Hand-over after the visit to the coating-plant builder.

They build batch coating chambers and need a water-cooled oil diffusion pump that hangs upright under each chamber's high-vacuum valve. They will take 300 a year.

**Connections**
- Inlet to JIS B 2290 VG200: 300 x 16 mm, eight 15 mm holes on 270 mm, O-ring groove 225 to 241 mm, 4.5 mm deep.
- Backing line to VG50: 120 x 10 mm, four 10 mm holes on 100 mm, groove 70 to 80 mm, 3 mm deep. It arrives on a flexible metal hose from above.
- Water hoses end in G1/8 male fittings.

**Room**
- 500 mm of height below the valve, in a frame 450 x 450 mm inside.
- 200 mm is free underneath. Heating elements must be changeable from there, with the pump in place.
- Two people lift it, so 35 kg at most.

**Performance**
- At least 1,300 L/s of air at the inlet, and a base pressure of 5 x 10^-7 mbar or lower.
- It must keep pumping against 0.4 mbar in the backing line.
- Ready within 20 minutes of a cold start, with a way to hasten cooling at shutdown.
- Oil must stay out of the chamber and the backing line.

**Services**
- 240 V single phase, fused at 16 A.
- Water at 1.5 L/min, up to 25 °C and 4 bar. It must return below 55 °C.
- Heating must stop if water fails or oil runs low, and restart only by hand.

**Upkeep**
- They stock silicone diffusion oil and want a charge of 1 litre at most. The level must be readable, and oil drained and filled, with the pump in place.
- With the valve off, the internals must come out for cleaning with hand tools.

We are a vacuum equipment maker: machining, sheet and tube work, welding, brazing and finishing in house or nearby, with outside suppliers for castings, forgings, pressings, mouldings, technical ceramics and standard components.

---

**How much inlet the flange allows**

Air at room temperature enters a perfect vacuum at 11.6 L/s per cm². The VG200 groove starts at 225 mm, so a 220 mm bore is about the largest that leaves a land beside it. That is 380 cm². A cold cap over the top jet, with its support, covers about 100 cm² of it. The remaining 280 cm² admits about 3,250 L/s, and 1,300 L/s means capturing 40% of that. With a 200 mm bore and the same cap I would need about 52%, so I take 220 mm.

The body is 228 mm outside with a 4 mm wall, in 304 stainless. Treated as a long tube it collapses at 2E/(1-ν²)·(t/D)³, about 24 bar, against 1 bar. Buckling does not set the thickness. I want metal to turn 1 mm off each end, as registers for the inlet flange and boiler plate.

**Four stages against 0.4 mbar**

I estimate the boiler at 1.7 mbar and 238 °C. Three ring jets alone would be simpler, but the last would have to hold the foreline pressure over a ring about 25 mm wide round the whole bore. I add an ejector instead, with a 28 mm throat opening to 33 mm, aimed into the foreline. It concentrates the last stage in 616 mm².

The ring throats are 1.7, 3.2 and 2.8 mm from top to bottom. Extended, the outer cones of the jets meet the wall at heights of about 244, 250 and 224 mm, all beside the water coil.

The jets, shields, caps, splash baffle and bottom cover make ten round sheet shapes. Pressing needs a die set for each; spinning needs a chuck, which suits 300 a year. It asks for rounded corners, 3 mm on the chuck, and the vapour holes are drilled afterwards in an indexing jig. The sections nest on one another, and an M6 tie rod holds them down if air rushes in. A pin in the boiler floor aims the ejector.

**Oil that must go back to the boiler**

The body coil could be a water jacket. But a pinhole in the shell would then let water into hot oil, so I braze on a 10 x 1 mm copper tube. At 31 mm pitch, with all 2,200 W spread over the coiled wall (14 kW/m²), the steel midway between turns runs about 29 K above the steel under the tube. Twice the pitch would give four times that.

The hose comes from above. A horizontal foreline stub would need about 460 mm of the 450 mm frame: 264 mm from the back of the inlet flange to the front of the body, two 10 mm flanges, a 150 mm hose bend and half the hose. So a tapered arm leads to an upright riser, 185 mm from the pump's axis, with its flange facing up. The arm's floor falls 15° towards the boiler, though the edge of the body's port stands about 2 mm above it and holds back a shallow pool. Three staggered plates hang in the riser, which has its own water turns, to catch oil vapour.

The cold cap is spun copper under a copper bar, screwed to two copper shoes brazed inside the wall. It touches nothing hot. The shoes stand 188 mm apart and the barrel of the stack is 184.8 mm across at its widest, so the stack lifts out between them.

The charge is 0.7 L, which stands 19 mm deep when cold. In operation 1.7 mbar pushes the oil outside the stack about 20 mm above that inside: about 33 mm against 13 mm, leaving out thermal expansion and oil in circulation. The foreline opening starts 38.8 mm above the floor, so about 6 mm remain by this sum; with those two counted I estimate 4 to 6 mm. One litre would stand about 41 mm deep outside and run into the foreline. The return notches at the stack's foot are 3 mm high and the pin's slot is 8 mm, so 13 mm of oil seals both.

**Heat from below, and when to stop it**

Cartridges inside the boiler would need vacuum-tight entries, and the oil drained to change one. I clamp a flattened tubular heater under the floor. Its rings are 1,204 mm long with a 6 mm flat, so 2,200 W makes 30 W/cm². Four M8 studs centre it. An 8 mm steel plate presses through mica, and three alloy 718 disc springs on each stud keep the force as parts expand; I estimate 1.2 kN a stud. The 8 mm boiler plate carries 1 bar at about 14 MPa with its edge held, and bows about 0.03 mm. Heat adds more: at 2,200 W its underside runs about 40 K above its top, which would bow a free plate about 0.3 mm across the heater. How much the wall restrains this, and whether the heater still seats, must be worked out before release.

Plate, clamp and stack weigh about 7 kg. With 0.7 L of oil they need about 1.0 MJ to reach 240 °C, or 8 minutes at 2,200 W.

Two manual-reset cut-outs are in series with the heater. One sits on a copper strap from under the boiler and opens at 260 °C, for low oil. The other sits on a copper pad at the last body turn and opens at 85 °C, for lost water. A separate stainless loop brazed under the boiler takes water for quick cooling; it must be drained and left open during heating, as trapped water would boil. The valves for that aren't in the model yet.

The supply terminals stand under a sheet hood at the front. Left open in front and below, it would let a finger reach them. So it runs 45 mm past the ends of their studs, and a screwed cover closes both sides, with no gap over 3 mm. A brass M20 gland in the hood's left side clamps the cable, and the earth stud sits above the terminals. The hood is welded to the hot skirt, so the cable must be silicone-insulated.

**What is made and what is bought**

Body, skirt and jet base are laser-cut sheet, rolled and seam welded. Flanges are turned from plate rings. The vapour tube and riser are sawn from stock tube. Water fittings are turned brass, and the sight cap is turned aluminium. The heater, cut-outs, cable gland, glass, O-rings, disc springs and fasteners are bought.

**Order of assembly**

1. Braze the cold shoes into the body, then weld in the boiler plate with its studs, pin, drain and tie rod.
2. Weld on the foreline arm, slide on riser and coils, then weld on flanges and ports. Put the boiler strap and quick-cool loop in place before welding on the skirt.
3. Braze the strap and the water parts, leak test and clean.
4. Fit window, plugs, terminals, heater, switch box and leads, then the cable gland and the hood's cover.
5. Lower in the splash baffle and the jet stages, lock the two top nuts, and screw on the cold cap.
6. Insert the foreline baffle, fill with oil and lay in the flange rings.

**Check against the request**

- Flanges and G1/8 threads: drawn to the given sizes. The JIS faces are to be measured on the first pump.
- Height: met, 445 mm against 500.
- Frame: met for the pump itself, 349 x 400 mm against 450 x 450. Room for the hoses is to be checked on site: 50 mm is left in depth, and the backing hose's axis rises only 35 mm in front of the inlet flange's rim.
- Heater change: met. It drops 42 mm to clear the skirt, its posts then reaching 31 mm below it, with 200 mm free.
- Mass: estimated at 28 kg against 35; to be weighed.
- Speed, base pressure and backing pressure: to be tested. I estimate 1,550 L/s, under 10^-7 mbar, and at least 0.5 mbar held.
- Ready in 20 minutes: to be tested; the heat sum gives 8.
- Quick cooling: provided; its time is to be tested.
- Oil kept out of chamber and backing line: to be tested.
- Supply: met, 2,200/240 = 9.2 A against 16 A.
- Water: met while heating. 2,200 W in 1.5 L/min is 21 K, so 46 °C at the outlet against 55 °C. At 4 bar the tube's hoop stress is about 2 MPa. Not shown for quick cooling: the loop starts near 240 °C, and 1.5 L/min takes up only 3.1 kW before it passes 55 °C. A throttle for the loop, and a mixer that joins its return to the coil's, have to be sized.
- Cut-outs: not met for low oil. Both are fitted, with manual reset, and are to be tested, but I expect the boiler plate to reach about 450 °C before a dry boiler trips the one set to 260 °C. That is too late, so before release this cut-out must be made to sense the boiler plate directly, at a setting found by running the oil low on the first pump.
- Oil: met. The charge is 0.7 L against 1 L, and the cold level at 69 mm lies within the window's view of 61.5 to 86.5 mm. Fill and drain ports are outside.
- Cleaning: met. Two screws free the cold cap and two nuts the stack.
- Volume: the processes suit 300 a year.

For the low-oil cut-out, the kind of sensor and its seat on the boiler plate are still to be worked out, along with the setting. The model doesn't have this change yet: it still shows the cut-out on its copper strap.

Two more points stay open. The side holes that keep the vapour tube at boiler pressure also admit less purified vapour to the top jet; if the base pressure test fails, they must be made smaller. And the 4 to 6 mm between running oil and foreline means the charge must not be overfilled: about 0.15 L too much could spill. The window needs a full mark at the cold level, which the model lacks.

design.py (build123d, millimetres) builds the pieces and their assembly, and ends with product, the parts list, where each made piece names the folder of its shop programs. Its other words: bodies: what moves as one, the first standing still; joins: how the copies of a body hold; after: joints that move first; order: each copy with the way it comes from, and how far; along: threaded on before the wire is fixed; yearly: how many are made in a year; spec: the ratings, loads, sizes and flows of such a product; harnesses: wires and cables with their ends, holds and runs, cut to length; fills: oil, gas, sand, potting or vacuum in a vessel, not drawn. Part 1 of 2:

FILE: design.py
"""Water-cooled oil diffusion pump: 200 mm inlet, three ring jets and an ejector, 2200 W."""
from math import acos, asin, copysign, cos, degrees, radians, sin, sqrt, tan

from build123d import *


UP = (Align.CENTER, Align.CENTER, Align.MIN)
DOWN = (Align.CENTER, Align.CENTER, Align.MAX)
GAP = 0.1  # a side, where pieces are welded or brazed
EDGE = 0.5  # chamfer of turned edges
SHEET = 1

# Body
HEIGHT, BODY_R, SEAM_Z = 445, 114, 42
WALL, SKIRT_T = 4, 2
BORE_R = BODY_R - WALL
SEAT, SEAM_ANGLE = 3, 50  # depth of a tube in its flange, and the upright weld
END_CUT = 1  # a side, turned off the rolled shell where flange and boiler plate fit
# Flanges to JIS B 2290: outside, thickness, bolt circle, holes, hole, groove inside, outside and depth
VG200 = dict(d=300, t=16, pcd=270, holes=8, hole=15, groove=(225, 241, 4.5))
VG50 = dict(d=120, t=10, pcd=100, holes=4, hole=10, groove=(70, 80, 3))
INLET_Z = HEIGHT - VG200["t"]
BODY_H = INLET_Z + SEAT - SEAM_Z

# Foreline: a tapered arm that drains toward the boiler, mitred to the riser
FORE_Y, FORE_TOP, KNEE_Z = -185, 243, 135
RISER_D, ARM_SLOPE, ARM_TAPER = 60.3, 9, 6
RISER_T, ARM_PORT_D = 2, 70
ARM_ENDS = (-36, 86)  # of the untrimmed cone, along its axis from the knee
FORE_Z = FORE_TOP - VG50["t"]
RISER_H = FORE_Z + SEAT - KNEE_Z
ARM_PORT_Z = KNEE_Z + (FORE_Y + BODY_R) * tan(radians(ARM_SLOPE))
ARM = Plane.XY.rotated((-90 - ARM_SLOPE, 0, 0))
ARM_INSIDE = [((RISER_D / 2 - RISER_T) / cos(radians(ARM_TAPER)) + z * tan(radians(ARM_TAPER)), z) for z in ARM_ENDS]
MITRE_WAY = Vector(0, 0, 1) - ARM.z_dir / cos(radians(ARM_TAPER))
MITRE = Plane((0, 0, RISER_D / 2 * tan(radians(ARM_TAPER)) / MITRE_WAY.Z), z_dir=MITRE_WAY)
ARM_MITRE = MITRE.offset(-0.8).rotated((-1, 0, 0))  # set back, as the sheet's edges are square
LEDGE_D, LEDGE_DEPTH, HANGER_D, HANGER_BORE, HANGER_BAR, HANGER_T = 60, 4, 59, 52, 8, 2
VANE_D, VANE_LAP, VANE_PITCH, VANES, VANE_ROD_D, VANE_ROD_L = 55, 6, 20, 3, 4, 66
HANGER_Z = FORE_TOP - LEDGE_DEPTH

# Boiler: its plate lies against a shoulder in the body, flush with the seam
BOILER_T, FIN_H, FIN_W, FIN_PITCH, FIN_R, FINS = 8, 6, 4, 20, 90, 4
BOILER_R, FLOOR_Z = BORE_R + END_CUT - GAP, SEAM_Z + BOILER_T
GROOVE_W = FIN_PITCH - FIN_W
GROOVE_RS = [FIN_R - FIN_W - GROOVE_W / 2 - k * FIN_PITCH for k in range(FINS)]
OIL_WAYS, OIL_HOLE_H = 4, 3  # channels through the fins, and holes in the splash baffle
OIL_HOLES = 18  # however the baffle is turned, holes open into two opposite channels
RETURN_W, RETURN_H = 6, 3  # low enough to stay covered when the vapour presses the oil down
PIN_D, PIN_L, PIN_R, PIN_HOLE, PIN_SUNK = 4, 10, 91, 4.1, 3
PIN_SLOT = [(5, 0), (2.5, 4), (2.5, 8)]  # half of the slot in the jet base; its mouth clears the pin's weld
ROD_D, ROD_L, ROD_THREAD, ROD_HOLE, ROD_SUNK, ROD_TAPPED, ROD_DRILLED = 6, 352, 20, 6.6, 7, 8, 10

# Jet stack: profiles are the insides of the spinnings, (r, z) from the top face down
LOWER_Z, MIDDLE_Z, HEAD_Z, SPLASH_Z = 282, 331, 390, 92  # all three ring jets land within the coil
LOWER_NECK, MIDDLE_NECK, HEAD_NECK, SHOULDER, HEAD_SHOULDER, RIM = 58, 36, 14.5, 14, 11, 8  # radii
LIP, HEAD_LIP = (26, 33), (21, 37)  # out from the neck and down, for throats of about 3 and 1.7
LOWER_HOLES, MIDDLE_HOLES, HEAD_HOLES, JET_HOLE, JET_HOLE_Z = 36, 22, 9, 8, -13.5
SPIN_R, SPIN_HOLE, NEST, SHIELD_RISE = 3, 10, 0.3, 11
BASE_R, BASE_H, BASE_LAP = FIN_R + NEST + SHEET, 172, 7  # the rolled barrel
TUBE_D, TUBE_T, TUBE_Z, TUBE_L = 50.8, 1.2, 58, 305  # oil enters under its foot
FEED_HOLES, FEED_HOLE, FEED_Z = 6, 16, 150  # they keep the top jet at the boiler's pressure
EJECTOR_D, EJECTOR_L, EJECTOR_THROAT, EJECTOR_MOUTH, EJECTOR_R = 36, 30, 28, 33, 76


def nozzle(opening, neck, shoulder=SHOULDER):
    """Top of a jet: seat, pierced neck, and the shoulder that is the inner wall of the throat."""
    return [(opening, 0), (neck, 0), (neck, -20), (neck + shoulder, -25)]


def umbrella(neck, z=0, lip=LIP):
    """What sits at z on a nozzle: register, and the cone that is the outer wall of the throat."""
    return [(neck + SHEET + NEST, z), (neck + SHEET + NEST, z - 8), (neck + lip[0], z - lip[1])]


def shield(opening, neck):
    return [(opening + GAP, 0), (neck - 5, 0), (neck + 28, -37)]


BASE_TOP, MIDDLE_SEAT = FLOOR_Z + BASE_H - LOWER_Z, LOWER_Z + SHEET - MIDDLE_Z
LOWER_JET = [*nozzle(LOWER_NECK - RIM, LOWER_NECK), (BASE_R + GAP, BASE_TOP + EDGE), (BASE_R + GAP, BASE_TOP - BASE_LAP)]
MIDDLE_JET = [*nozzle(MIDDLE_NECK - RIM, MIDDLE_NECK), (MIDDLE_NECK + SHOULDER, MIDDLE_SEAT),
              *umbrella(LOWER_NECK, MIDDLE_SEAT)]
UPPER_JET = [(TUBE_D / 2 + GAP, 0), *umbrella(MIDDLE_NECK)]
JET_HEAD = [*nozzle(ROD_HOLE / 2, HEAD_NECK, HEAD_SHOULDER), (HEAD_NECK + HEAD_SHOULDER, -36)]
JET_CAP = [(ROD_HOLE / 2, 0), *umbrella(HEAD_NECK, lip=HEAD_LIP)]
UPPER_SHIELD = shield(TUBE_D / 2, MIDDLE_NECK)
LOWER_SHIELD = shield(MIDDLE_NECK + SHOULDER + SHEET, LOWER_NECK)
SPLASH_R = FIN_R - FIN_W - SHEET - NEST
SPLASH_BAFFLE = [(45, 0), (65, 0), (SPLASH_R, -18), (SPLASH_R, FLOOR_Z - SPLASH_Z)]

# Cold cap: brazed under a copper bar, which is screwed to two copper shoes on the wall behind the first water turn
COLD_CAP, COLD_T = [(SPIN_HOLE / 2, 0), (16, 0), (41, -46), (41, -54)], 1.5
BRIDGE_Z, BRIDGE_ANGLE, BRIDGE_L, BRIDGE_W, BRIDGE_T, BRIDGE_HOLE = 406, 30, 216, 25, 8, 7.5
SHOE_R, SHOE_W, SHOE_T, SHOE_SCREW_R = 94, 50, 10, 101  # the jets pass between the shoes

# Water: a course is a list of straight lengths and bends (radius, degrees to the left, rise)
PIPE_D, COIL_TOP, COIL_PITCH, COIL_TURNS, OUTLET_Z = 10, 406, 31, 7, 213
OUTLET_ANGLE = 36  # the outlet leaves between two of the flange's bolts
RISER_PITCH, RISER_TURNS = 27, 2.25 + OUTLET_ANGLE / 360  # wound at one even pitch
PIPE_T, BEND_R = 1, 35
LEAD_ANGLE, LIFT_ANGLE, ROLLED_R, SLEEVE_D, SLEEVE_L = 25, 45, 85, 13, 16
SOCKET_D, SOCKET_L, ELBOW_L, OUTLET_X = 18, 20, 28, 22
SOCKET_LAP, ELBOW_SIDE, ELBOW_FLOOR, ELBOW_DRILLED = 5, 8, 5, 7
STAY_T, STAY_LAP = 6, 12  # plates that take a spanner's and a hose's force off the tube ends
G18_D, G18_PITCH, G18_DRILL, G18_L = 9.73, 0.907, 8.8, 9  # G1/8 to ISO 228
COIL_R, RISER_COIL_R = BODY_R + PIPE_D / 2 + GAP, (RISER_D + PIPE_D) / 2 + GAP
COIL_START = (BODY_R + ELBOW_SIDE, SOCKET_D / 2 - SOCKET_LAP, 0)
WINDING = 360 * COIL_TURNS + 90 - LEAD_ANGLE
JOINT = Vector(0, BODY_R + SLEEVE_D / 2 + GAP, COIL_TOP - COIL_PITCH * WINDING / 360)  # the coils meet in a sleeve
LEAD, LIFT, LINK = radians(LEAD_ANGLE), radians(LIFT_ANGLE), acos((RISER_COIL_R + ROLLED_R) / (COIL_R + ROLLED_R))
LIFT_L = (JOINT.Y - ROLLED_R - (COIL_R - ROLLED_R) * cos(LIFT)) / sin(LIFT)
JOINT_L = (COIL_R - ROLLED_R) * sin(LIFT) - LIFT_L * cos(LIFT)
LINK_DROP = JOINT.Z - COIL_PITCH * (90 + degrees(LINK)) / 360 - (OUTLET_Z - RISER_PITCH * RISER_TURNS)


def falling(r, angle):
    """A left bend that sinks at the coil's pitch."""
    return r, angle, -COIL_PITCH * angle / 360


BODY_COIL = [(COIL_R - COIL_START[0] * cos(LEAD)) / sin(LEAD) - BEND_R * tan(LEAD / 2) - COIL_START[1],
             (BEND_R, LEAD_ANGLE, 0),
             (COIL_START[0] - COIL_R * cos(LEAD)) / sin(LEAD) - BEND_R * tan(LEAD / 2),
             *[falling(COIL_R, 360)] * COIL_TURNS, falling(COIL_R, WINDING % 360 - LIFT_ANGLE),
             LIFT_L, falling(ROLLED_R, LIFT_ANGLE), JOINT_L]
FORELINE_COIL = [JOINT_L, falling(ROLLED_R, LIFT_ANGLE), LIFT_L, falling(COIL_R, 90 - LIFT_ANGLE + degrees(LINK)),
                 (ROLLED_R, -degrees(LINK), -LINK_DROP), -FORE_Y - (COIL_R + ROLLED_R) * sin(LINK),
                 (RISER_COIL_R, 360 * RISER_TURNS, RISER_PITCH * RISER_TURNS), OUTLET_X + SOCKET_LAP]
QUICK_R, QUICK_OUT, QUICK_DROP, QUICK_RAMP, QUICK_L = 102, 55, 7, 25, 16
QUICK_DIP = 16  # degrees for which it stays low, under the boiler strap
QUICK_SLOT, QUICK_SLOT_ANGLE = 18, 17.5  # where it leaves the skirt
QUICK_END = Vector(QUICK_R + BEND_R, QUICK_L).rotate(Axis.Z, QUICK_OUT) + (-BEND_R, QUICK_L)
QUICK_START, QUICK_Z = (-QUICK_END.X, QUICK_END.Y, 0), SEAM_Z - PIPE_D / 2 - GAP - QUICK_DROP
QUICK_TAIL = [QUICK_L, (BEND_R, -QUICK_OUT, 0), QUICK_L]
QUICK_COIL = [*QUICK_TAIL, (QUICK_R, QUICK_DIP, 0), (QUICK_R, QUICK_RAMP, QUICK_DROP),
              (QUICK_R, 180 + 2 * (QUICK_OUT - QUICK_RAMP) - QUICK_DIP, 0), (QUICK_R, QUICK_RAMP, -QUICK_DROP), *QUICK_TAIL]

# Sight glass: lengths from the body's bore outward
SIGHT_Z, SIGHT_D, NECK_D, NECK_L, NECK_FLANGE, CAP_L, CAP_EDGE, WINDOW_D = 74, 76, 34, 22, 17, 50, 2, 40
CAP_GROOVE_AT, CAP_GROOVE_W = 4, 1
SIGHT_PCD, SIGHT_STUDS, M5_CLEAR, M5_DRILL, CAP_THREAD, CAP_DRILLED = 62, 4, 5.5, 4.2, 11, 14
NECK_BORE, NECK_SPIGOT, NOSE_D, CAP_BORE, CAP_LIP = 25, 30, 51.8, 52, 5
GLASS_D, GLASS_T, GASKET_BORE, GASKET_T, GASKET_H = 48, 8, 48.3, 1.5, 7
GLAND_H, SPIGOT_D, SPIGOT_H = 4.05, 32.7, 3  # seat of the window's O-ring
CAP_AT = NECK_L + NECK_FLANGE
GLASS_AT = CAP_AT + CAP_L - CAP_LIP - GASKET_T - GLASS_T
NOSE_AT = GLASS_AT - GLAND_H

# Fill and drain ports: lengths from the body's outside and from the sump's side
FILL_ANGLE, FILL_Z, PORT_AF, PORT_L, PORT_MOUTH = 220, 187.5, 30, 46, 22
DRAIN_ANGLE, DRAIN_Z, PORT_NECK_D, PORT_NECK_L, PORT_SPIGOT, PORT_BORE = 90, 17, 16, 12, 14, 7
SUMP_R, SUMP_W, SUMP_H, SUMP_SPIGOT, DRAIN_SLOT = 99, 20, 35, 10, 16.4  # leads from the boiler's floor down to the drain port
PORT_SINK, PORT_GLAND_D, PORT_GLAND_H, PORT_THREAD, PORT_DRILLED = 12, 18.6, 2, 33, 36
PLUG_D, PLUG_PITCH, PLUG_L, PLUG_THREAD, RELIEF_D, RELIEF_L = 12, 1.5, 18, 15.5, 13, 4.5
PLUG_HEAD_D, PLUG_HEAD_H, PLUG_KEY, PLUG_KEY_L = 21.5, 7, 6, 5

# Heater and what clamps it, from the boiler down; four studs between its rings centre it
HEATER_W, HEATER_T, HEATER_CORNER, HEATER_R, HEATER_BEND, HEATER_ENDS = 9, 6.5, 1.5, 82, 10, 20
HEATER_DROP, BEAD_D, BEAD_L, POST_L = 2, 6, 6, 10
HEATER_HALF = [(HEATER_R - 2 * k * HEATER_BEND, a, 0) for k, a in enumerate((147, -139, 122, -150))]
STUD_D, STUD_L, STUDS, STUD_PCD = 8, 40, 4, 2 * (HEATER_R - 3 * HEATER_BEND)  # length as welded
STACK_D, STACK_HOLE, INSULATOR_T, CLAMP_T = 174, 9, 3, 8
# Three disc springs a stud, in series: one turn of the nut from finger tight gives 1.2 kN
DISC_D, DISC_BORE, DISC_T, DISC_FREE, DISC_H, DISCS = 20, 8.2, 1, 1.55, 1.15, 3
BLANKET_D, BLANKET_T, BLANKET_HOLE = 156, 10, 22
NOTCH_R, NOTCH_W, NOTCH_CORNER = 66, 68, 5  # room for terminals
CLAMP_Z = SEAM_Z - HEATER_T - SHEET - INSULATOR_T - CLAMP_T
BOTTOM_COVER = [(SPIN_HOLE / 2, 0), (63, 0), (73, -10), (BODY_R - SKIRT_T - 1, -10)]

# Supply terminals: shut in by a hood and its cover; 16 A fuse and contactor belong to the installation
HOOD_W, HOOD_H, HOOD_REACH, HOOD_T = 75, 44, 180, 2
HOOD_COVER_H, HOOD_SCREW_Y, HOOD_SCREW_PITCH, HOOD_SCREW_Z = 11, 144, 48, 7
ENTRY_D, ENTRY_PITCH, ENTRY_L, ENTRY_H, ENTRY_BORE, ENTRY_HOLE = 20, 1.5, 10, 25, 12, 20.4  # cable gland
ENTRY_Y, ENTRY_Z = 155, 27  # its nut clears the cover's sides
EARTH_ANGLE, EARTH_Z = -90, 35  # under the hood, above the terminals
TERMINAL_X, TERMINAL_Z, TERMINAL_L, BUSH_D, BUSH_L = 16, 17, 40, 15, 10
OPENING_W, OPENING_H, OPENING_ANGLE, OPENING_Z = 30, 26, 8.5, 4
PANEL_R, PANEL_T, PANEL_H = 105, 3, 27
BUSH_SPIGOT, BUSH_FLATS, BUSH_STEP, BUSH_BORE, BUSH_POCKET, BUSH_PLAY = 11, 9, 5, 5.4, 3, 0.4
CLIP_W, CLIP_H, CLIP_L, CLIP_Z, CLIP_ANGLES = 8, 12, 8, 10, (232, 180)  # they keep the leads on the skirt
HOOD_BACK = sqrt(BODY_R ** 2 - (HOOD_W / 2 - 2 * HOOD_T) ** 2)
PANEL_W = 2 * sqrt((BODY_R - SKIRT_T) ** 2 - PANEL_R ** 2)

# Two cut-outs in a box behind the body: one on a copper strap from under the boiling oil, one on a pad at the last water turn
BOX_ANGLE, BOX_Z, BOX_W, BOX_H, BOX_DEPTH, LID_DEPTH = 135, 93, 56, 180, 24, 14
LID_SCREW_Y, LID_SCREW_H, LID_PLAY, M3_CLEAR, M4_CLEAR, RESET_HOLE = 80, 17, 0.4, 3.6, 4.5, 6.5
BOSS_D, BOSS_H, BOSS_X, BOSS_ZS, BOSS_THREAD, BOSS_DRILLED, M4_DRILL = 10, 12, 20, (28, 128), 8, 10, 3.3
SWITCH_ZS, SWITCH_D, SWITCH_EARS, PAD_H, PAD_T = (68, 154.3), 16, 24, 40, 10
STRAP_T, STRAP_L, STRAP_H, STRAP_SLOT_W, STRAP_SLOT_H = 5, 80, 50, 20, 7
DUCT_Z, DUCT_D, DUCT_BORE, DUCT_COLLAR, DUCT_L, DUCT_HOLE = 17, 16, 12, 20, 19, 16.4
SWITCH_H, BUTTON_D, BUTTON_H, EAR_W, EAR_T, TAB_H = 18, 4, 30, 8, 0.6, 12
TAB_W, TAB_T = 6.3, 0.8  # to DIN 46244
BOX_R, SWITCH_R, STRAP_TOP = BODY_R + BOSS_H, BODY_R + PAD_T, SEAM_Z - GAP - STRAP_T + STRAP_H
BOSS_SLOPE, BOSS_L = degrees(asin(BOSS_X / BODY_R)), BOX_R - sqrt(BODY_R ** 2 - BOSS_X ** 2)
LID_W, LID_TOP = BOX_W + 2 * SHEET + LID_PLAY, BOX_DEPTH + 2 * SHEET

# Rating plate, on two tabs
LABEL_Z, LABEL_W, LABEL_FACE, LABEL_H, LABEL_STAND, LABEL_TAB, LABEL_T = 109, 52, 94, 104, 8, 30, 2

# Standard parts by thread: nut across flats and height, thin nut's height; washer bore, outside and thickness
NUT = {4: (7, 3.2), 5: (8, 4.7), 6: (10, 5.2), 8: (13, 6.8), 20: (24, 4)}  # the last is the cable gland's
THIN_NUT = {4: 2, 5: 2.5, 6: 3}
WASHER = {4: (4.3, 9, 0.8), 5: (5.3, 10, 1), 6: (6.4, 12, 1.6)}
WIDE_WASHER = (6.6, 22, 2)
WAVE_T, LUG_T, BOLT_HEAD = 0.5, 0.8, 3.5
CLINCH_D, CLINCH_H, CLINCH_HOLE, CLINCH_SHANK = 6.3, 1.5, 4.2, 0.9
# O-rings, bore and cord: two metric stock sizes, and AS568 sizes 323 and 112
INLET_RING, FORE_RING, WINDOW_RING, PLUG_RING = (225, 6), (70, 4), (32.69, 5.33), (12.37, 2.62)


def outward(angle):
    return Vector(1, 0).rotate(Axis.Z, angle)


def radial(angle, r, z):
    """A place round the pump's axis, with its z outward and its y up."""
    return Rot(0, 0, angle + 90) * Pos(0, -r, z) * Rot(90, 0, 0)


def ring_of(count, r, z, start=0):
    return [radial(start + 360 * k / count, r, z) for k in range(count)]


def bolt_circle(pcd, count):
    """Holes that straddle the centre lines."""
    return PolarLocations(pcd / 2, count, 180 / count)


def vapour_holes(count, neck):
    return ring_of(count, neck + SHEET, JET_HOLE_Z)


RETURN_NOTCHES = ring_of(OIL_WAYS, BASE_R, 0)  # the first lies in the pin's slot
SPLASH_OIL_HOLES = ring_of(OIL_HOLES, SPLASH_R + SHEET, FLOOR_Z - SPLASH_Z + OIL_HOLE_H, DRAIN_ANGLE)
TUBE_HOLES = ring_of(FEED_HOLES, TUBE_D / 2, FEED_Z - TUBE_Z)
EJECTOR_HOLE = radial(-90, BASE_R, ARM_PORT_Z - FLOOR_Z)
PIN_AT, SUMP_AT = Pos(PIN_R, 0), Rot(0, 0, DRAIN_ANGLE) * Pos(SUMP_R, 0)
SUMP_HOLE = radial(0, SUMP_W / 2, DRAIN_Z - SEAM_Z)
BODY_PORTS = [(radial(angle, BODY_R, z - SEAM_Z), d) for angle, z, d in
              [(-90, ARM_PORT_Z, ARM_PORT_D), (0, SIGHT_Z, NECK_SPIGOT + 2 * GAP), (FILL_ANGLE, FILL_Z, PORT_SPIGOT + 2 * GAP)]]
STRAP_HOLES = [Pos(STRAP_TOP - SWITCH_ZS[0] + s * SWITCH_EARS / 2, 0) for s in (-1, 1)]
ELBOW_HOLE = radial(0, SOCKET_D / 2, ELBOW_SIDE)
HEATER_POSTS = [Vector(HEATER_R, -s * HEATER_BEND).rotate(Axis.Z, s * HEATER_ENDS) for s in (1, -1)]


def spun(profile, t=SHEET):
    """Section of a spinning, from its inside profile."""
    with BuildSketch(Plane.XZ) as section:
        with BuildLine():
            FilletPolyline(*profile, radius=SPIN_R)
            offset(amount=t, side=Side.LEFT)
        make_face()
    return section.sketch


def channel(width, height, t, r=None, plane=Plane.XZ):
    """Section of a sheet bent to a U, with its web on z = 0; the inside radius is r, or one thickness."""
    with BuildSketch(plane) as section:
        Rectangle(width, height, align=UP[1:])
        with Locations((0, t)):
            Rectangle(width - 2 * t, height, align=UP[1:], mode=Mode.SUBTRACT)
        fillet(section.vertices().group_by(Axis.Y)[1], r or t)
        fillet(section.vertices().group_by(Axis.Y)[0], (r or t) + t)
    return section.sketch


def course(start, heading, moves):
    """Centre line of a bent tube."""
    at, way, edges = Vector(start), outward(heading), []
    for move in moves:
        if isinstance(move, tuple):
            r, angle, rise = move
            spoke = way.rotate(Axis.Z, -copysign(90, angle)) * r
            plane = Plane(at - spoke, spoke, (0, 0, rise or angle))
            bend = (Edge.make_helix(abs(360 * rise / angle), abs(rise), r, lefthand=angle * rise < 0) if rise
                    else Edge.make_circle(r, start_angle=0, end_angle=abs(angle)))
            edges.append(plane * bend)
            way = way.rotate(Axis.Z, angle)
        else:
            edges.append(Edge.make_line(at, at + way * move))
        at = edges[-1] @ 1
    return Wire(edges)


def pipe(start, heading, moves):
    with BuildPart() as part:
        with BuildSketch(Pos(start) * radial(heading, 0, 0)):
            Circle(PIPE_D / 2)
            Circle(PIPE_D / 2 - PIPE_T, mode=Mode.SUBTRACT)
        sweep(path=course(start, heading, moves), is_frenet=True)
    return part.part


def tube(d, length, bore=0):
    with BuildPart() as part:
        Cylinder(d / 2, length, align=UP)
        if bore:
            Hole(bore / 2)
    return part.part


def rims(part, d):
    """The round edges of one diameter, from the bottom up."""
    return part.edges().filter_by(GeomType.CIRCLE).filter_by(lambda e: abs(e.radius - d / 2) < 0.01).sort_by(Axis.Z)


def flange(size, tube_d, wall):
    inside, outside, depth = size["groove"]
    with BuildPart() as part:
        Cylinder(size["d"] / 2, size["t"], align=UP)
        chamfer(rims(part, size["d"]), EDGE)
        Hole(tube_d / 2 - wall)
        Hole(tube_d / 2 + GAP, SEAT)
        with BuildSketch(Plane.XY.offset(size["t"])):
            Circle(outside / 2)
            Circle(inside / 2, mode=Mode.SUBTRACT)
        extrude(amount=-depth, mode=Mode.SUBTRACT)
        with bolt_circle(size["pcd"], size["holes"]):
            Hole(size["hole"] / 2)
    return part.part


def jet(profile, holes=(), t=SHEET):
    with BuildPart() as part:
        revolve(spun(profile, t))
        if holes:
            with Locations(*holes):
                Hole(JET_HOLE / 2, 3 * t)
    return part.part


def heater_disc(t, d=STACK_D, hole=STACK_HOLE):
    with BuildPart() as part:
        with BuildSketch():
            Circle(d / 2)
            with Locations((NOTCH_R + NOTCH_W / 2, 0)):
                RectangleRounded(NOTCH_W, NOTCH_W, NOTCH_CORNER, mode=Mode.SUBTRACT)
        extrude(amount=t)
        with bolt_circle(STUD_PCD, STUDS):
            Hole(hole / 2)
    return part.part


def pin_slot():
    with BuildSketch() as slot:
        Polygon(*PIN_SLOT, *[(-x, y) for x, y in PIN_SLOT[::-1]], align=None)
    return slot.sketch


def bush_key(play=0):
    """The spigot's two flats keep a terminal bush from turning in the panel."""
    with BuildSketch() as key:
        Circle((BUSH_SPIGOT + play) / 2)
        Rectangle(BUSH_D, BUSH_FLATS + play, mode=Mode.INTERSECT)
    return key.sketch


def make_body():
    with BuildPart() as part:
        Cylinder(BODY_R, BODY_H, align=UP, rotation=(0, 0, SEAM_ANGLE))
        Cylinder(BORE_R, BODY_H, align=UP, rotation=(0, 0, SEAM_ANGLE), mode=Mode.SUBTRACT)
        with BuildSketch(Plane.XZ.rotated((0, 0, SEAM_ANGLE))):
            with Locations((BORE_R, 0)):
                Rectangle(2 * END_CUT, 2 * BOILER_T)
            with Locations((BODY_R, BODY_H)):
                Rectangle(2 * END_CUT, 2 * (SEAT + EDGE))
        revolve(mode=Mode.SUBTRACT)
        for place, d in BODY_PORTS:
            with Locations(place):
                Hole(d / 2, 3 * WALL)
    return part.part


def make_skirt():
    with BuildPart() as part:
        Cylinder(BODY_R, SEAM_Z, align=UP)
        Hole(BODY_R - SKIRT_T)
        for side in (-1, 1):
            with BuildSketch(radial(-90 + side * OPENING_ANGLE, BODY_R, OPENING_Z)):
                Rectangle(OPENING_W, OPENING_H, align=UP[1:])
            extrude(amount=-2 * SKIRT_T, mode=Mode.SUBTRACT)
            with BuildSketch(radial(90 + side * QUICK_SLOT_ANGLE, BODY_R, SEAM_Z)):
                SlotCenterToCenter(2 * (SEAM_Z - QUICK_Z), QUICK_SLOT, rotation=90)
            extrude(amount=-2 * SKIRT_T, mode=Mode.SUBTRACT)
        with BuildSketch(radial(DRAIN_ANGLE, BODY_R, SEAM_Z)):
            SlotCenterToCenter(2 * (SEAM_Z - DRAIN_Z), DRAIN_SLOT, rotation=90)
        with BuildSketch(radial(BOX_ANGLE, BODY_R, SEAM_Z)):
            Rectangle(STRAP_SLOT_W, 2 * STRAP_SLOT_H)
        extrude(amount=-2 * SKIRT_T, mode=Mode.SUBTRACT)
        with Locations(radial(BOX_ANGLE, BODY_R, DUCT_Z)):
            Hole(DUCT_HOLE / 2, 2 * SKIRT_T)
    return part.part


def make_inlet_flange():
    with BuildPart() as part:
        add(flange(VG200, 2 * (BODY_R - END_CUT), WALL - END_CUT))
        chamfer(rims(part, 2 * (BODY_R - END_CUT + GAP))[0], EDGE)
        chamfer(rims(part, 2 * BORE_R)[-1], EDGE)
    return part.part


def make_foreline_flange():
    with BuildPart() as part:
        add(flange(VG50, RISER_D, RISER_T))
        with Locations((0, 0, VG50["t"])):
            Hole(LEDGE_D / 2, LEDGE_DEPTH)
        chamfer(rims(part, LEDGE_D)[-1], EDGE)
    return part.part


def arm_inside():
    """The inside of the cone, from the mitre to the saddle on the body."""
    with BuildPart() as room:
        with BuildSketch(ARM.location * Rot(90, 0, 0)):
            Polygon(*ARM_INSIDE, *[(0, z) for z in ARM_ENDS[::-1]], align=None)
        revolve(axis=Axis(ARM.origin, ARM.z_dir))
        split(bisect_by=ARM_MITRE, keep=Keep.BOTTOM)
        with Locations((0, -FORE_Y)):
            Hole(BODY_R + GAP, BODY_R)
    return room.faces().filter_by(GeomType.CONE)[0]


def make_foreline_arm():
    with BuildPart() as part:
        thicken(arm_inside(), RISER_T)
    return part.part


def make_foreline_riser():
    with BuildPart() as part:
        Cylinder(RISER_D / 2, 2 * RISER_H)
        Hole(RISER_D / 2 - RISER_T)
        split(bisect_by=MITRE)
    return part.part


def make_baffle_hanger():
    with BuildPart() as part:
        with BuildSketch():
            Circle(HANGER_D / 2)
            Circle(HANGER_BORE / 2, mode=Mode.SUBTRACT)
            Rectangle(HANGER_BORE, HANGER_BAR)
        extrude(amount=HANGER_T)
        Hole(VANE_ROD_D / 2 + GAP)
    return part.part


def make_baffle_plate():
    with BuildPart() as part:
        Cylinder(VANE_D / 2, SHEET, align=UP)
        split(bisect_by=Plane.YZ.offset(-VANE_LAP))
        Hole(VANE_ROD_D / 2 + GAP)
    return part.part


def make_baffle_rod():
    return tube(VANE_ROD_D, VANE_ROD_L)


def make_boiler_plate():
    with BuildPart() as part:
        Cylinder(BOILER_R, BOILER_T, align=UP)
        chamfer(rims(part, 2 * BOILER_R)[-1], EDGE / 2)
        Cylinder(FIN_R, BOILER_T + FIN_H, align=UP)
        with BuildSketch(Plane.XY.offset(BOILER_T)):
            for r in GROOVE_RS:
                Circle(r + GROOVE_W / 2)
                Circle(r - GROOVE_W / 2, mode=Mode.SUBTRACT)
            with PolarLocations(GROOVE_RS[-1], OIL_WAYS):
                Rectangle(FINS * FIN_PITCH, GROOVE_W, align=(Align.MIN, Align.CENTER))
        extrude(amount=FIN_H, mode=Mode.SUBTRACT)
        with Locations((0, 0, BOILER_T + FIN_H)):
            CounterBoreHole((ROD_D - 1) / 2, ROD_D / 2, ROD_TAPPED, ROD_DRILLED)
        with Locations(Pos(0, 0, BOILER_T) * PIN_AT):
            Cylinder(PIN_HOLE / 2, PIN_SUNK, align=DOWN, mode=Mode.SUBTRACT)
        with Locations(SUMP_AT):
            Hole(SUMP_SPIGOT / 2 + GAP)
    return part.part


def make_drain_sump():
    with BuildPart() as part:
        Box(SUMP_W, SUMP_W, SUMP_H, align=DOWN)
        Cylinder(SUMP_SPIGOT / 2, BOILER_T, align=UP)
        Hole(PORT_BORE / 2, SEAM_Z - DRAIN_Z + PORT_BORE / 2)
        with Locations(SUMP_HOLE):
            CounterBoreHole(PORT_BORE / 2 - EDGE / 2, PORT_SPIGOT / 2 + GAP, WALL, SUMP_W / 2)
    return part.part


def make_alignment_pin():
    return tube(PIN_D, PIN_L)


def make_tie_rod():
    return tube(ROD_D, ROD_L)


def make_splash_baffle():
    return jet(SPLASH_BAFFLE, SPLASH_OIL_HOLES)


def make_jet_base():
    with BuildPart() as part:
        add(tube(2 * BASE_R, BASE_H, 2 * (BASE_R - SHEET)), rotation=(0, 0, SEAM_ANGLE))
        with BuildSketch(*RETURN_NOTCHES[1:]):
            Rectangle(RETURN_W, 2 * RETURN_H)
        with BuildSketch(RETURN_NOTCHES[0]):
            add(pin_slot())
        extrude(amount=-3 * SHEET, mode=Mode.SUBTRACT)
        with Locations(EJECTOR_HOLE):
            Hole(EJECTOR_D / 2 + GAP, 4 * SHEET)
    return part.part


def make_lower_jet():
    return jet(LOWER_JET, vapour_holes(LOWER_HOLES, LOWER_NECK))


def make_ejector():
    with BuildPart() as part:
        Cylinder(EJECTOR_D / 2, EJECTOR_L, align=UP)
        Cone(EJECTOR_THROAT / 2, EJECTOR_MOUTH / 2, EJECTOR_L, align=UP, mode=Mode.SUBTRACT)
    return part.part


def make_middle_jet():
    return jet(MIDDLE_JET, vapour_holes(MIDDLE_HOLES, MIDDLE_NECK))


def make_upper_jet():
    return jet(UPPER_JET)


def make_vapour_tube():
    with BuildPart() as part:
        add(tube(TUBE_D, TUBE_L, TUBE_D - 2 * TUBE_T))
        with Locations(*TUBE_HOLES):
            Hole(FEED_HOLE / 2, 4 * TUBE_T)
    return part.part


def make_jet_head():
    return jet(JET_HEAD, vapour_holes(HEAD_HOLES, HEAD_NECK))


def make_jet_cap():
    return jet(JET_CAP)


def make_upper_drip_shield():
    return jet(UPPER_SHIELD)


def make_lower_drip_shield():
    return jet(LOWER_SHIELD)


def make_cold_cap():
    return jet(COLD_CAP, t=COLD_T)


def make_cold_bridge():
    with BuildPart() as part:
        Box(BRIDGE_L, BRIDGE_W, BRIDGE_T, align=UP)
        with GridLocations(2 * SHOE_SCREW_R, 0, 2, 1):
            Hole(BRIDGE_HOLE / 2)
    return part.part


def shoe_outline():
    with BuildSketch() as outline:
        Circle(BORE_R - GAP)
        with Locations((BORE_R, 0)):
            Rectangle(2 * (BORE_R - SHOE_R), SHOE_W, mode=Mode.INTERSECT)
    return outline.sketch


def make_cold_shoe():
    with BuildPart() as part:
        extrude(shoe_outline(), SHOE_T)
        with Locations((SHOE_SCREW_R, 0)):
            Hole(6 / 2)
    return part.part


def make_body_coil():
    return pipe(COIL_START, 90, BODY_COIL)


def make_foreline_coil():
    return pipe((0, 0, 0), 180, FORELINE_COIL)


def make_coil_sleeve():
    return tube(SLEEVE_D, SLEEVE_L, PIPE_D + 2 * GAP)


def make_quick_cool_coil():
    return pipe(QUICK_START, -90, QUICK_COIL)


def make_water_socket():
    with BuildPart() as part:
        Cylinder(SOCKET_D / 2, SOCKET_L, align=UP)
        chamfer(rims(part, SOCKET_D), EDGE)
        Hole(G18_DRILL / 2)
        Hole(PIPE_D / 2 + GAP, SOCKET_LAP)
        with Locations((0, 0, SOCKET_L)):
            Hole(G18_D / 2, G18_L)
    return part.part


def stay_edge(off, start, reach):
    """Edge that lies along a tube and its socket; the tube runs along x, off to the right of the origin."""
    tube_y, socket_y = [d / 2 + GAP - off for d in (PIPE_D, SOCKET_D)]
    return [(start, tube_y), (reach - GAP, tube_y), (reach - GAP, socket_y), (reach + STAY_LAP, socket_y)]


def stay(outline, wall_r):
    with BuildPart() as part:
        with BuildSketch():
            Polygon(*outline, align=None)
            Circle(wall_r + GAP, mode=Mode.SUBTRACT)
        extrude(amount=STAY_T)
    return part.part


def make_outlet_stay():
    edge = stay_edge(RISER_COIL_R, OUTLET_X - STAY_T, OUTLET_X)
    return stay([*edge, (edge[-1][0], 0), (edge[0][0], 0)], RISER_D / 2)


def make_quick_cool_stay():
    """A fork that lies between the two sockets and clears the drain port."""
    edge = stay_edge(QUICK_END.X, QUICK_R, QUICK_END.Y - SOCKET_LAP)
    edge += [(x, 1 - PORT_AF / 2) for x in (edge[-1][0], BODY_R + STAY_T)]
    return stay([*edge, *[(x, -y) for x, y in edge[::-1]]], BODY_R)


def make_water_elbow():
    with BuildPart() as part:
        Cylinder(SOCKET_D / 2, ELBOW_L, align=UP)
        chamfer(rims(part, SOCKET_D), EDGE)
        with Locations((0, 0, ELBOW_L)):
            CounterBoreHole(G18_DRILL / 2, G18_D / 2, G18_L, ELBOW_L - ELBOW_FLOOR)
        with Locations((0, 0, ELBOW_FLOOR)):
            Cone(0, G18_DRILL / 2, 0.18 * G18_DRILL, align=DOWN, mode=Mode.SUBTRACT)
        with Locations(ELBOW_HOLE):
            Hole(PIPE_D / 2 + GAP, ELBOW_DRILLED)
        with Locations(ELBOW_HOLE * Pos(0, 0, -ELBOW_DRILLED)):
            Cone(0, PIPE_D / 2 + GAP, 0.3 * PIPE_D, align=DOWN, mode=Mode.SUBTRACT)
    return part.part


def make_sight_neck():
    with BuildPart() as part:
        Cylinder(NECK_SPIGOT / 2, WALL, align=UP)
        with Locations((0, 0, NECK_L)):
            Cylinder(NECK_D / 2, NECK_L - WALL, align=DOWN)
            Cylinder(SIGHT_D / 2, NECK_FLANGE, align=UP)
            Cylinder(NOSE_D / 2, NOSE_AT - NECK_L, align=UP)
        with Locations((0, 0, NOSE_AT)):
            Cylinder(SPIGOT_D / 2, SPIGOT_H, align=UP)
        chamfer(rims(part, SIGHT_D), 2 * EDGE)
        Hole(NECK_BORE / 2)
        with bolt_circle(SIGHT_PCD, SIGHT_STUDS):
            Hole(M5_CLEAR / 2)
    return part.part


def make_sight_cap():
    with BuildPart() as part:
        Cylinder(SIGHT_D / 2, CAP_L, align=UP)
        chamfer(rims(part, SIGHT_D)[-1], CAP_EDGE)
        chamfer(rims(part, SIGHT_D)[0], 2 * EDGE)
        with BuildSketch(Plane.XZ), Locations((SIGHT_D / 2 - EDGE, CAP_GROOVE_AT)):
            Rectangle(EDGE, CAP_GROOVE_W, align=Align.MIN)
        revolve(mode=Mode.SUBTRACT)
        Hole(WINDOW_D / 2)
        Hole(CAP_BORE / 2, CAP_L - CAP_LIP)
        with bolt_circle(SIGHT_PCD, SIGHT_STUDS):
            Hole(M5_DRILL / 2, CAP_DRILLED)
            Hole(5 / 2, CAP_THREAD)
    return part.part


def make_window_gasket():
    """A cup that centres the glass and keeps it off the metal."""
    with BuildPart() as part:
        with Locations((0, 0, GASKET_T)):
            Cylinder(NOSE_D / 2, GASKET_H, align=DOWN)
        Hole(WINDOW_D / 2)
        Cylinder(GASKET_BORE / 2, GASKET_H, align=DOWN, mode=Mode.SUBTRACT)
    return part.part


def make_oil_port():
    with BuildPart() as part:
        with BuildSketch(Plane.XY.offset(PORT_NECK_L)):
            RegularPolygon(PORT_AF / 2, 6, major_radius=False)
        extrude(amount=PORT_L - PORT_NECK_L)
        Cone(PORT_AF / 2 - EDGE + PORT_L, PORT_AF / 2 - EDGE, PORT_L, align=UP, mode=Mode.INTERSECT)
        Cylinder(PORT_NECK_D / 2, PORT_NECK_L, align=UP)
        Cylinder(PORT_SPIGOT / 2, WALL, align=DOWN)
        with Locations((0, 0, PORT_L)):
            Hole(PORT_BORE / 2)
            CounterBoreHole((PLUG_D - PLUG_PITCH) / 2, PLUG_D / 2, PORT_THREAD, PORT_DRILLED)
            Hole(RELIEF_D / 2, PORT_SINK + RELIEF_L)
            CounterBoreHole(PORT_GLAND_D / 2, PORT_MOUTH / 2, PORT_SINK, PORT_SINK + PORT_GLAND_H)
    return part.part


def make_oil_plug():
    with BuildPart() as part:
        add(make_screw(PLUG_D, PLUG_L, PLUG_HEAD_D, PLUG_HEAD_H, PLUG_KEY, PLUG_KEY_L))
        with Locations((0, 0, PLUG_HEAD_H)):
            Hole(PLUG_KEY / 2 + GAP, PLUG_HEAD_H)
    return part.part


def make_cover_plate():
    return heater_disc(SHEET)


def make_insulator():
    return heater_disc(INSULATOR_T)


def make_clamping_plate():
    return heater_disc(CLAMP_T)


def make_blanket():
    return heater_disc(BLANKET_T, BLANKET_D, BLANKET_HOLE)


def make_bottom_cover():
    with BuildPart() as part:
        add(jet(BOTTOM_COVER))
        with bolt_circle(STUD_PCD, STUDS):
            Hole(STACK_HOLE / 2)
    return part.part


def make_terminal_hood():
    with BuildPart() as part:
        extrude(channel(HOOD_W, HOOD_H, HOOD_T), HOOD_BACK - HOOD_REACH)
        with Locations((0, HOOD_REACH)):
            Hole(BODY_R)
        with Locations(Pos(0, HOOD_REACH - ENTRY_Y) * radial(0, HOOD_W / 2, HOOD_H - ENTRY_Z)):
            Hole(ENTRY_HOLE / 2, 2 * HOOD_T)
        with Locations(Pos(0, HOOD_REACH - HOOD_SCREW_Y) * radial(0, 0, HOOD_H - HOOD_SCREW_Z)), GridLocations(HOOD_SCREW_PITCH, 0, 2, 1):
            Hole(M3_CLEAR / 2)
    return part.part


def make_hood_cover():
    """A tray between the hood's sides that shuts its front and underside; drawn from the pump's axis."""
    width = HOOD_W - 2 * HOOD_T - LID_PLAY
    with BuildPart() as part:
        extrude(channel(width, HOOD_COVER_H, SHEET), HOOD_REACH - 2 * SHEET, both=True)
        extrude(channel(2 * HOOD_REACH, HOOD_H - HOOD_T - 2 * SHEET, SHEET, plane=Plane.YZ), width / 2 - 2 * SHEET, both=True)
        split(bisect_by=Plane.XZ)
        Hole(BODY_R + EDGE)
        with Locations(Pos(0, -HOOD_SCREW_Y) * radial(0, 0, HOOD_SCREW_Z - SHEET)), GridLocations(HOOD_SCREW_PITCH, 0, 2, 1):
            Hole(CLINCH_HOLE / 2)
    return part.part


def make_cable_gland():
    with BuildPart() as part:
        with BuildSketch():
            RegularPolygon(NUT[ENTRY_D][0] / 2, 6, major_radius=False)
        extrude(amount=ENTRY_H)
        Cylinder(ENTRY_D / 2, ENTRY_L, align=DOWN)
        Hole(ENTRY_BORE / 2)
    return part.part


def make_terminal_panel():
    with BuildPart() as part:
        Box(PANEL_W, PANEL_H, PANEL_T, align=(Align.CENTER, Align.MIN, Align.MIN))
        with BuildSketch(), Locations((0, TERMINAL_Z - OPENING_Z)), GridLocations(2 * TERMINAL_X, 0, 2, 1):
            add(bush_key(BUSH_PLAY))
        extrude(amount=PANEL_T, mode=Mode.SUBTRACT)
    return part.part


def make_terminal_bush():
    """Its pocket holds the head of the terminal bolt."""
    with BuildPart() as part:
        Cylinder(BUSH_D / 2, BUSH_L, align=UP)
        chamfer(rims(part, BUSH_D)[-1], EDGE)
        extrude(bush_key(), -BUSH_STEP)
        with BuildSketch(Plane.XY.offset(BUSH_L)):
            RegularPolygon((NUT[5][0] + BUSH_PLAY / 2) / 2, 6, major_radius=False)
        extrude(amount=-BUSH_POCKET, mode=Mode.SUBTRACT)
        Hole(BUSH_BORE / 2)
    return part.part


def make_terminal_collar():
    with BuildPart() as part:
        Cylinder(BUSH_D / 2, BUSH_L, align=UP)
        chamfer(rims(part, BUSH_D)[-1], 2 * EDGE)
        Hole((BUSH_SPIGOT + BUSH_PLAY) / 2, BUSH_POCKET)
        Hole(BUSH_BORE / 2)
    return part.part


def make_lead_clip():
    with BuildPart() as part:
        extrude(channel(CLIP_W, CLIP_H, SHEET), CLIP_L / 2, both=True)
    return part.part


def make_switch_pad():
    with BuildPart() as part:
        Box(SWITCH_D, PAD_H, PAD_T, align=UP)
        with GridLocations(0, SWITCH_EARS, 1, 2):
            Hole(3 / 2)
    return part.part


def make_boiler_strap():
    with BuildPart() as part:
        extrude(channel(2 * STRAP_H, STRAP_L, STRAP_T), SWITCH_D / 2, both=True)
        split(bisect_by=Plane.YZ)
        with Locations(*STRAP_HOLES):
            Hole(3 / 2)
    return part.part


def make_box_boss():
    with BuildPart() as part:
        Cylinder(BOSS_D / 2, 2 * BOSS_L, align=DOWN)
        split(bisect_by=Plane(Pos(0, 0, -BOSS_L) * Rot(0, BOSS_SLOPE, 0)))
        CounterBoreHole(M4_DRILL / 2, 4 / 2, BOSS_THREAD, BOSS_DRILLED)
    return part.part


def make_lead_duct():
    """A bush for the leads, shut in by its collar between skirt and box."""
    with BuildPart() as part:
        Cylinder(DUCT_D / 2, DUCT_L)
        Cylinder(DUCT_COLLAR / 2, BOSS_H - 2 * GAP)
        Hole(DUCT_BORE / 2)
        chamfer(rims(part, DUCT_BORE), 2 * EDGE)
    return part.part


def box_holes():
    with BuildSketch() as holes:
        with Locations(*[(0, z - BOX_Z) for z in SWITCH_ZS]):
            SlotOverall(SWITCH_EARS + EAR_W + 4, SWITCH_D + 3, rotation=90)
        with Locations(*[(0, z - BOX_Z) for z in BOSS_ZS]), GridLocations(2 * BOSS_X, 0, 2, 1):
            Circle(M4_CLEAR / 2)
        with Locations((0, DUCT_Z - BOX_Z)):
            Circle(DUCT_HOLE / 2)
    return holes.sketch


def make_electrical_box():
    with BuildPart() as part:
        extrude(channel(BOX_W, BOX_DEPTH, SHEET), BOX_H / 2 - 2 * SHEET, both=True)
        extrude(channel(BOX_H, BOX_DEPTH, SHEET, plane=Plane.YZ), BOX_W / 2 - 2 * SHEET, both=True)
        extrude(box_holes(), SHEET, mode=Mode.SUBTRACT)
        with Locations(radial(0, 0, LID_SCREW_H)), GridLocations(2 * LID_SCREW_Y, 0, 2, 1):
            Hole(CLINCH_HOLE / 2)
    return part.part


def make_box_lid():
    with BuildPart() as part:
        extrude(channel(LID_W, LID_DEPTH, SHEET), BOX_H / 2, both=True)
        with Locations(*[(0, z - BOX_Z) for z in SWITCH_ZS]):
            Hole(RESET_HOLE / 2)
        with Locations(radial(0, 0, LID_TOP - LID_SCREW_H)), GridLocations(2 * LID_SCREW_Y, 0, 2, 1):
            Hole(M3_CLEAR / 2)
    return part.part


def make_rating_plate():
    with BuildPart() as part:
        extrude(channel(LABEL_H, LABEL_STAND + 2, LABEL_T), LABEL_TAB / 2, both=True)
        with Locations(radial(0, 0, LABEL_STAND + BODY_R)):
            Hole(BODY_R, LABEL_H)
        Box(LABEL_FACE, LABEL_W, LABEL_T, align=UP)
    return part.part


def make_heater():
    """Flattened tubular element in four rings; its ends turn down to M4 posts."""
    moves = [move for arc in HEATER_HALF for move in (arc, (HEATER_BEND, copysign(180, arc[1]), 0))][:-1]
    start, post = Vector(HEATER_R, 0).rotate(Axis.Z, HEATER_ENDS), HEATER_POSTS[0] - (0, 0, HEATER_BEND)
    end = Pos(post - (0, 0, HEATER_DROP)) * Rot(0, 0, HEATER_ENDS)
    with BuildPart() as part:
        with BuildLine():
            Line(end.position, post)
            TangentArc(post, start, tangent=(0, 0, 1))
            add(course(start, HEATER_ENDS + 90, moves))
        with BuildSketch(end):
            RectangleRounded(HEATER_W, HEATER_T, HEATER_CORNER)
        sweep()
        with Locations(end):
            Cylinder(BEAD_D / 2, BEAD_L, align=DOWN)
            Cylinder(4 / 2, BEAD_L + POST_L, align=DOWN)
        mirror(about=Plane.XZ)
    return part.part


def make_thermal_switch():
    with BuildPart() as part:
        with BuildSketch():
            SlotCenterToCenter(SWITCH_EARS, EAR_W, rotation=90)
        extrude(amount=EAR_T)
        with GridLocations(0, SWITCH_EARS, 1, 2):
            Hole(M3_CLEAR / 2)
        Cylinder(SWITCH_D / 2, SWITCH_H, align=UP)
        Cylinder(BUTTON_D / 2, BUTTON_H, align=UP)
        with Locations((0, 0, TAB_H)):
            Box(2 * SWITCH_D, TAB_W, TAB_T)
    return part.part


def make_o_ring(bore, cord):
    with BuildPart() as part:
        Torus((bore + cord) / 2, cord / 2)
    return part.part


def make_nut(d, thin=False):
    with BuildPart() as part:
        with BuildSketch():
            RegularPolygon(NUT[d][0] / 2, 6, major_radius=False)
        extrude(amount=THIN_NUT[d] if thin else NUT[d][1])
        Hole(d / 2)
    return part.part


def make_clinch_nut():
    with BuildPart() as part:
        Cylinder(CLINCH_D / 2, CLINCH_H, align=UP)
        Cylinder(CLINCH_HOLE / 2, CLINCH_SHANK, align=DOWN)
        Hole(3 / 2)
    return part.part


def make_washer(d, wave=False):
    bore, outside, t = WASHER[d]
    return tube(outside, WAVE_T if wave else t, bore)


def make_disc_spring():
    """As fitted, about its middle, with its bore raised."""
    bore, rim, half = DISC_BORE / 2, DISC_D / 2, DISC_H / 2
    with BuildPart() as part:
        with BuildSketch(Plane.XZ):
            Polygon((bore, half), (bore, half - DISC_T), (rim, -half), (rim, DISC_T - half), align=None)
        revolve()
    return part.part


def make_terminal_stud():
    with BuildPart() as part:
        with BuildSketch():
            RegularPolygon(NUT[5][0] / 2, 6, major_radius=False)
        extrude(amount=BOLT_HEAD)
        Cylinder(5 / 2, TERMINAL_L, align=DOWN)
    return part.part


def make_stud(d, length):
    with BuildPart() as part:
        Cylinder(d / 2, length, align=DOWN)
    return part.part


def make_screw(d, length, head_d, head_h, key=0, key_depth=0):
    with BuildPart() as part:
        Cylinder(head_d / 2, head_h, align=UP)
        Cylinder(d / 2, length, align=DOWN)
        chamfer(rims(part, head_d)[-1], EDGE)
        chamfer(rims(part, d)[0], d / 10)
        if key:
            with BuildSketch(Plane.XY.offset(head_h)):
                RegularPolygon(key / 2, 6, major_radius=False)
            extrude(amount=-key_depth, mode=Mode.SUBTRACT)
    return part.part


# Places in the pump
JET_NUT_Z = HEAD_Z + 2 * SHEET + WIDE_WASHER[2]
BRIDGE = Pos(0, 0, BRIDGE_Z) * Rot(0, 0, BRIDGE_ANGLE)
CAP_SCREWS = [BRIDGE * Pos(x, 0, BRIDGE_T) for x in (SHOE_SCREW_R, -SHOE_SCREW_R)]
HEATER = Rot(0, 0, BOX_ANGLE)  # its ends straddle the boiler strap
HEATER_STUDS = [HEATER * place for place in bolt_circle(STUD_PCD, STUDS)]
COVER_Z = CLAMP_Z - DISCS * DISC_H - NUT[STUD_D][1]
POST_DROP = HEATER_BEND + HEATER_DROP + BEAD_L
POSTS = [HEATER * Pos(post + (0, 0, SEAM_Z - HEATER_T / 2 - POST_DROP)) * Rot(180, 0, 0) for post in HEATER_POSTS]
SIGHT, BOX = radial(0, BORE_R, SIGHT_Z), radial(BOX_ANGLE, BOX_R, BOX_Z)
SWITCHES = [radial(BOX_ANGLE, SWITCH_R, z) for z in SWITCH_ZS]
BOSSES = [radial(BOX_ANGLE, BOX_R, z) * place for z in BOSS_ZS for place in PolarLocations(BOSS_X, 2)]
EARTH, DUCT = radial(EARTH_ANGLE, BODY_R, EARTH_Z), radial(BOX_ANGLE, BODY_R + BOSS_H / 2, DUCT_Z)
OIL_PORTS = [radial(FILL_ANGLE, BODY_R, FILL_Z), Pos(0, 0, SEAM_Z) * SUMP_AT * SUMP_HOLE]
SIGHT_BOLTS = [SIGHT * place for place in bolt_circle(SIGHT_PCD, SIGHT_STUDS)]
TERMINALS = [Pos(x, 0) * radial(-90, PANEL_R, TERMINAL_Z) for x in (-TERMINAL_X, TERMINAL_X)]
BUSHES = [place * Pos(0, 0, -PANEL_T) * Rot(0, 180, 0) for place in TERMINALS]
LUG_AT = BUSH_L + WASHER[5][2] + WAVE_T + THIN_NUT[5]
CLIPS = [Rot(0, 0, angle) * Pos(BODY_R - SKIRT_T - GAP - CLIP_W / 2, 0, CLIP_Z) for angle in CLIP_ANGLES]
OUTLET = Pos(0, FORE_Y, OUTLET_Z) * Rot(0, 0, OUTLET_ANGLE)
ELBOW = radial(0, BODY_R, COIL_TOP)
SOCKETS = [OUTLET * Pos(0, -RISER_COIL_R) * radial(0, OUTLET_X, 0),
           *[Pos(x, 0) * radial(90, QUICK_END.Y - SOCKET_LAP, QUICK_Z) for x in (-QUICK_END.X, QUICK_END.X)]]
LID_SCREWS = [BOX * Pos(0, y) * radial(angle, LID_W / 2, LID_SCREW_H) for angle in (0, 180) for y in (-LID_SCREW_Y, LID_SCREW_Y)]
HOOD_SCREWS = [Pos(0, s * HOOD_SCREW_PITCH / 2 - HOOD_SCREW_Y) * radial(angle, HOOD_W / 2, HOOD_SCREW_Z)
               for angle in (0, 180) for s in (-1, 1)]
ENTRY = Pos(0, -ENTRY_Y) * radial(180, HOOD_W / 2, ENTRY_Z)

if __name__ == "__main__":
    assembly = Compound(children=[
        Pos(0, 0, SEAM_Z) * make_body(),  # Body-1
        Location() * make_skirt(),  # Skirt-1
        Pos(0, 0, INLET_Z) * make_inlet_flange(),  # Inlet flange-1
        Pos(0, 0, HEIGHT - VG200["groove"][2] + INLET_RING[1] / 2) * make_o_ring(*INLET_RING),  # Inlet O-ring-1
        Pos(0, FORE_Y, KNEE_Z) * make_foreline_arm(),  # Foreline arm-1
        Pos(0, FORE_Y, KNEE_Z) * make_foreline_riser(),  # Foreline riser-1
        Pos(0, FORE_Y, FORE_Z) * make_foreline_flange(),  # Foreline flange-1
        Pos(0, FORE_Y, FORE_TOP - VG50["groove"][2] + FORE_RING[1] / 2) * make_o_ring(*FORE_RING),  # Foreline O-ring-1
        Pos(0, FORE_Y, HANGER_Z) * make_baffle_hanger(),  # Baffle hanger-1
        Pos(0, FORE_Y, HANGER_Z + HANGER_T - VANE_ROD_L) * make_baffle_rod(),  # Baffle rod-1
        *[Pos(0, FORE_Y, HANGER_Z - k * VANE_PITCH) * Rot(0, 0, 180 * k - 90) * make_baffle_plate()
          for k in range(1, VANES + 1)],  # Baffle plate
        Pos(0, 0, SEAM_Z) * make_boiler_plate(),  # Boiler plate-1
        Pos(0, 0, SEAM_Z) * SUMP_AT * make_drain_sump(),  # Drain sump-1
        Pos(0, 0, FLOOR_Z - PIN_SUNK) * PIN_AT * make_alignment_pin(),  # Alignment pin-1
        Pos(0, 0, FLOOR_Z + FIN_H - ROD_SUNK) * make_tie_rod(),  # Tie rod-1
        Pos(0, 0, FLOOR_Z + FIN_H) * make_nut(ROD_D),  # Rod nut-1
        Pos(0, 0, SPLASH_Z) * make_splash_baffle(),  # Splash baffle-1
        Pos(0, 0, FLOOR_Z) * make_jet_base(),  # Jet base-1
        Pos(0, 0, LOWER_Z) * make_lower_jet(),  # Lower jet-1

        radial(-90, EJECTOR_R, ARM_PORT_Z) * make_ejector(),  # Ejector-1
        Pos(0, 0, MIDDLE_Z) * make_middle_jet(),  # Middle jet-1
        Pos(0, 0, LOWER_Z + SHIELD_RISE) * make_lower_drip_shield(),  # Lower drip shield-1
        Pos(0, 0, TUBE_Z) * make_vapour_tube(),  # Vapour tube-1
        Pos(0, 0, MIDDLE_Z + SHEET) * make_upper_jet(),  # Upper jet-1
        Pos(0, 0, MIDDLE_Z + SHIELD_RISE) * make_upper_drip_shield(),  # Upper drip shield-1
